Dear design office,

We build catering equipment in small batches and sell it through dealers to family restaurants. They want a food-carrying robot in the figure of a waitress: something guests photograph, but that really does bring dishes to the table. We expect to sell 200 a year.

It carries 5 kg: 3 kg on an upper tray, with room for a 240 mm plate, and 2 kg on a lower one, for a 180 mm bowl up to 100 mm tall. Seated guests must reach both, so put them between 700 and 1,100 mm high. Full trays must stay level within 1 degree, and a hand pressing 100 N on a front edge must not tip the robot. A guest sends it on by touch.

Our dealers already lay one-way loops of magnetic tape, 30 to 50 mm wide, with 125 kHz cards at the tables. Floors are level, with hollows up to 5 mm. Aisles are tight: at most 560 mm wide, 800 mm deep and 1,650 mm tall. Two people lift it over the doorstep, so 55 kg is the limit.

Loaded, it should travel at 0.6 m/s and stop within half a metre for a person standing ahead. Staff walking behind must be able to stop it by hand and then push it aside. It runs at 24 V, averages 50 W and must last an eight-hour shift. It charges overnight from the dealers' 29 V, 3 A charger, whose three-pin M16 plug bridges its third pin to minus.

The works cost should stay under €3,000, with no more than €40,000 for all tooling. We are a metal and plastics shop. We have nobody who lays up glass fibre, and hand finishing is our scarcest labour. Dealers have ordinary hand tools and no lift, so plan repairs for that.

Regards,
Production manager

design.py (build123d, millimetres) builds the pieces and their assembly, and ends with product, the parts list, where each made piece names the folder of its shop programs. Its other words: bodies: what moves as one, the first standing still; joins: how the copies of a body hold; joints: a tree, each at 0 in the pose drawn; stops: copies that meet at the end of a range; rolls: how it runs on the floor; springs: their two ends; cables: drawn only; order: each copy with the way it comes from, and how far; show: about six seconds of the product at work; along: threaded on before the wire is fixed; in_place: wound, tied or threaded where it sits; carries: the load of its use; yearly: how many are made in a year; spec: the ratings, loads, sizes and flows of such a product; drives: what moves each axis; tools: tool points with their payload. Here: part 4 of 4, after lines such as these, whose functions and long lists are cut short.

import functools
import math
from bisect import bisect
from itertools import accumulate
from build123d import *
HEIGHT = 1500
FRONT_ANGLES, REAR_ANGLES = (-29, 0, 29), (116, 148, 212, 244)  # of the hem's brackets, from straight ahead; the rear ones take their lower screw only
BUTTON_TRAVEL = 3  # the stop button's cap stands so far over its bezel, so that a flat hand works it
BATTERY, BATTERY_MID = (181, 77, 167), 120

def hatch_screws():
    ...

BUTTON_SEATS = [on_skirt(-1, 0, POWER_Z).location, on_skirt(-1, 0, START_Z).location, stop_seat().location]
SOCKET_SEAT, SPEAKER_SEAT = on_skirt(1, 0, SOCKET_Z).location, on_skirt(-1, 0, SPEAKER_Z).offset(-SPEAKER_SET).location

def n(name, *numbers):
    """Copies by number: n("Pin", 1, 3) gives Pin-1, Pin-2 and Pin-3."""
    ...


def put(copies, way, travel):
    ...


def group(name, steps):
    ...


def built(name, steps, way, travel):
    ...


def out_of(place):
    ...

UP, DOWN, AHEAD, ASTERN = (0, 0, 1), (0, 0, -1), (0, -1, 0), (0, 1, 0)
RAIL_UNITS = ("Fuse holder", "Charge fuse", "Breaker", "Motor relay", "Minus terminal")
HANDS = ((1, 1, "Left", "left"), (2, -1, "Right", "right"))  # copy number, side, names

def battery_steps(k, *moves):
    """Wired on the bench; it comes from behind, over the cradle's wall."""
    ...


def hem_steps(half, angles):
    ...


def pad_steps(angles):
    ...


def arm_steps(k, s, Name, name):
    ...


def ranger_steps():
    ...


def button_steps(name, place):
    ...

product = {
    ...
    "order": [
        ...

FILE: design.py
        group("mast", [["Panel-1"], put(n("Panel standoff", 1, 6), AHEAD, 15), put(n("Module nut", 1, 4), AHEAD, 10), put("Mast-1", AHEAD, 20), put("Mast foot-1", DOWN, 20), put("Waist plate-1", UP, 200), put("@block", UP, 20)]),
        *built("top deck", [["Top deck-1"], put("@mast", UP, 20), put(n("Foot screw", 1, 4), UP, 30), put(n("Foot nut", 1, 4), DOWN, 20), put(n("Battery socket", 1, 2), UP, 20), put(n("Connector screw", 1, 4), UP, 30), put("Deck grommet-3", UP, 15),
                            put("Panel grommet-1", ASTERN, 15), put("Rail-1", ASTERN, 20), put(n("Rail screw", 1, 2), ASTERN, 20), put(n("Rail nut", 1, 2), AHEAD, 15)], UP, 30),
        put(n("Deck nut", 1, 4), UP, 25), *[put(f"{name}-1", ASTERN, 20) for name in RAIL_UNITS], put(n("Rail stop", 1, 2), ASTERN, 20),
        put(["Main board-1", "Voice module-1", "Radio module-1"], ASTERN, 20), put(n("Board screw", 1, 6) + n("Module screw", 1, 4), ASTERN, 25), {"put": n("Cable tie", 2, 3), "in_place": "tied"}, put("Charge lead socket-1", ASTERN, 30),
        *built("front skirt", [["Front skirt-1"], *pad_steps(FRONT_ANGLES), put(["Left seam strip-1", "Right seam strip-1"], ASTERN, 30), put("Front waist flange-1", ASTERN, 100), put("Belly plate-1", AHEAD, 30), put("Speaker-1", -out_of(SPEAKER_SEAT), 20),
                               put(n("Speaker screw", 1, 4), -out_of(SPEAKER_SEAT), 40), *button_steps("Power", BUTTON_SEATS[0]), *button_steps("Start", BUTTON_SEATS[1])], AHEAD, 300),
        *hem_steps("Front", FRONT_ANGLES), put(n("Waist screw", 1, 2), DOWN, 15),
        *built("torso", [["Torso-1"], put(n("Torso nut", 1, 4), DOWN, 15), *[put(f"{Name} waist patch-1", (0.8 * s, -0.6, 0), 20) for _, s, Name, _ in HANDS], put("Ramp label-1", ASTERN, 20), *button_steps("Stop", BUTTON_SEATS[2]),
                         put("Shoulder socket-1", (-1, 0, 0), 80), put("Neck socket-1", UP, 80)], UP, 240),
        # The torso gets its three leads on the bench, through its open waist; their small plugs are fed down the grommet while it hangs a hand's breadth over the plate, and the tie is closed last
        put(n("Torso screw", 1, 4), DOWN, 20), {"put": ["Cable tie-1"], "in_place": "tied"},
        *[step for k, s, Name, name in HANDS for step in arm_steps(k, s, Name, name)], put(n("Shoulder screw", 1, 6), UP, 120),  # through the neck; the clamps are tightened with the hands on a level bar
        group("tray frame", [["Tray frame-1"], put("Touch box-1", (-1, 0, 0), 20), put(n("Touch screw", 1, 2), (1, 0, 0), 15), put("Shelf mat-1", UP, 10),
                             put("Tray carrier-1", UP, 30), put(n("Carrier screw", 1, 4), DOWN, 15), *ranger_steps()]),
        {"put": ["@tray frame"], "path": [[0, 0, 1], [0, -220, 0]]}, put(n("Frame screw", 1, 4), UP, 20), put("Upper tray-1", UP, 30), put(n("Tray screw", 1, 4), UP, 20),
        put("Neck plug-1", UP, 60), *built("neck", [["Eye post-1"], put(n("Eye nut", 1, 2), ASTERN, 10), put("Neck ring-1", DOWN, 20), put(n("Post screw", 1, 2), UP, 110)], UP, 30),
        put("Neck screw-1", (1, 0, 0), 15), put("Neck screw-2", (-1, 0, 0), 15), put("Head-1", UP, 130), put("Neck screw-3", (1, 0, 0), 15), put("Neck screw-4", (-1, 0, 0), 15),
        put(n("Eye standoff", 1, 2), AHEAD, 80), put("Eye board-1", AHEAD, 50), put(n("Eye screw", 1, 2), AHEAD, 50), put("Visor-1", AHEAD, 60),
        *battery_steps(1, [0, BATTERY[1], 0]), *battery_steps(2), group("strap", [["Battery strap-1"], put(n("Strap pad", 1, 2), DOWN, 10)]), {"put": ["@strap"], "path": [[0, 0, 10], [0, 150, 0]]},
        put(n("Strap screw", 1, 2), UP, 20), put(n("Battery plug", 1, 2), ASTERN, 30),
        *built("rear skirt", [["Rear skirt-1"], *pad_steps(REAR_ANGLES), put("Hatch frame-1", AHEAD, 260), *[put(f"Hatch insert-{k}", -out_of(p), 10) for k, p in enumerate(hatch_screws(), 1)],
                              put("Rear waist flange-1", AHEAD, 80), put("Charge socket-1", out_of(SOCKET_SEAT), 25), put("Socket nut-1", -out_of(SOCKET_SEAT), 20)], ASTERN, 300),
        *hem_steps("Rear", REAR_ANGLES), put(n("Waist screw", 3, 4), ASTERN, 80),  # straight in through the hatch's opening
        {"put": ["Charge lead plug-1"], "path": [[0, 0, -14], [40, 0, 0], [0, 0, 30], [0, 150, 0]]}, put("Hatch-1", ASTERN, 60), *[put(f"Hatch screw-{k}", out_of(p), 15) for k, p in enumerate(hatch_screws(), 1)],
        {"put": ["Lower tray-1"], "path": [[0, 0, 3], [0, -280, 0]]}, {"put": ["Scarf-1"], "in_place": "tied"},
    ],
    "show": [{"move": {"power": BUTTON_TRAVEL}, "light": True, "seconds": 0.3}, {"move": {"start": BUTTON_TRAVEL}, "seconds": 0.2}, {"move": {"start": 0}, "seconds": 0.2}, {"move": {"roll": 900}, "seconds": 2.4},
             {"light": True, "seconds": 1}, {"move": {"roll": 1500}, "seconds": 2}],
    "spec": {"size": [None, None, HEIGHT], "grams": 50000, "volts": 24, "watts": 50, "run_hours": 8},
}
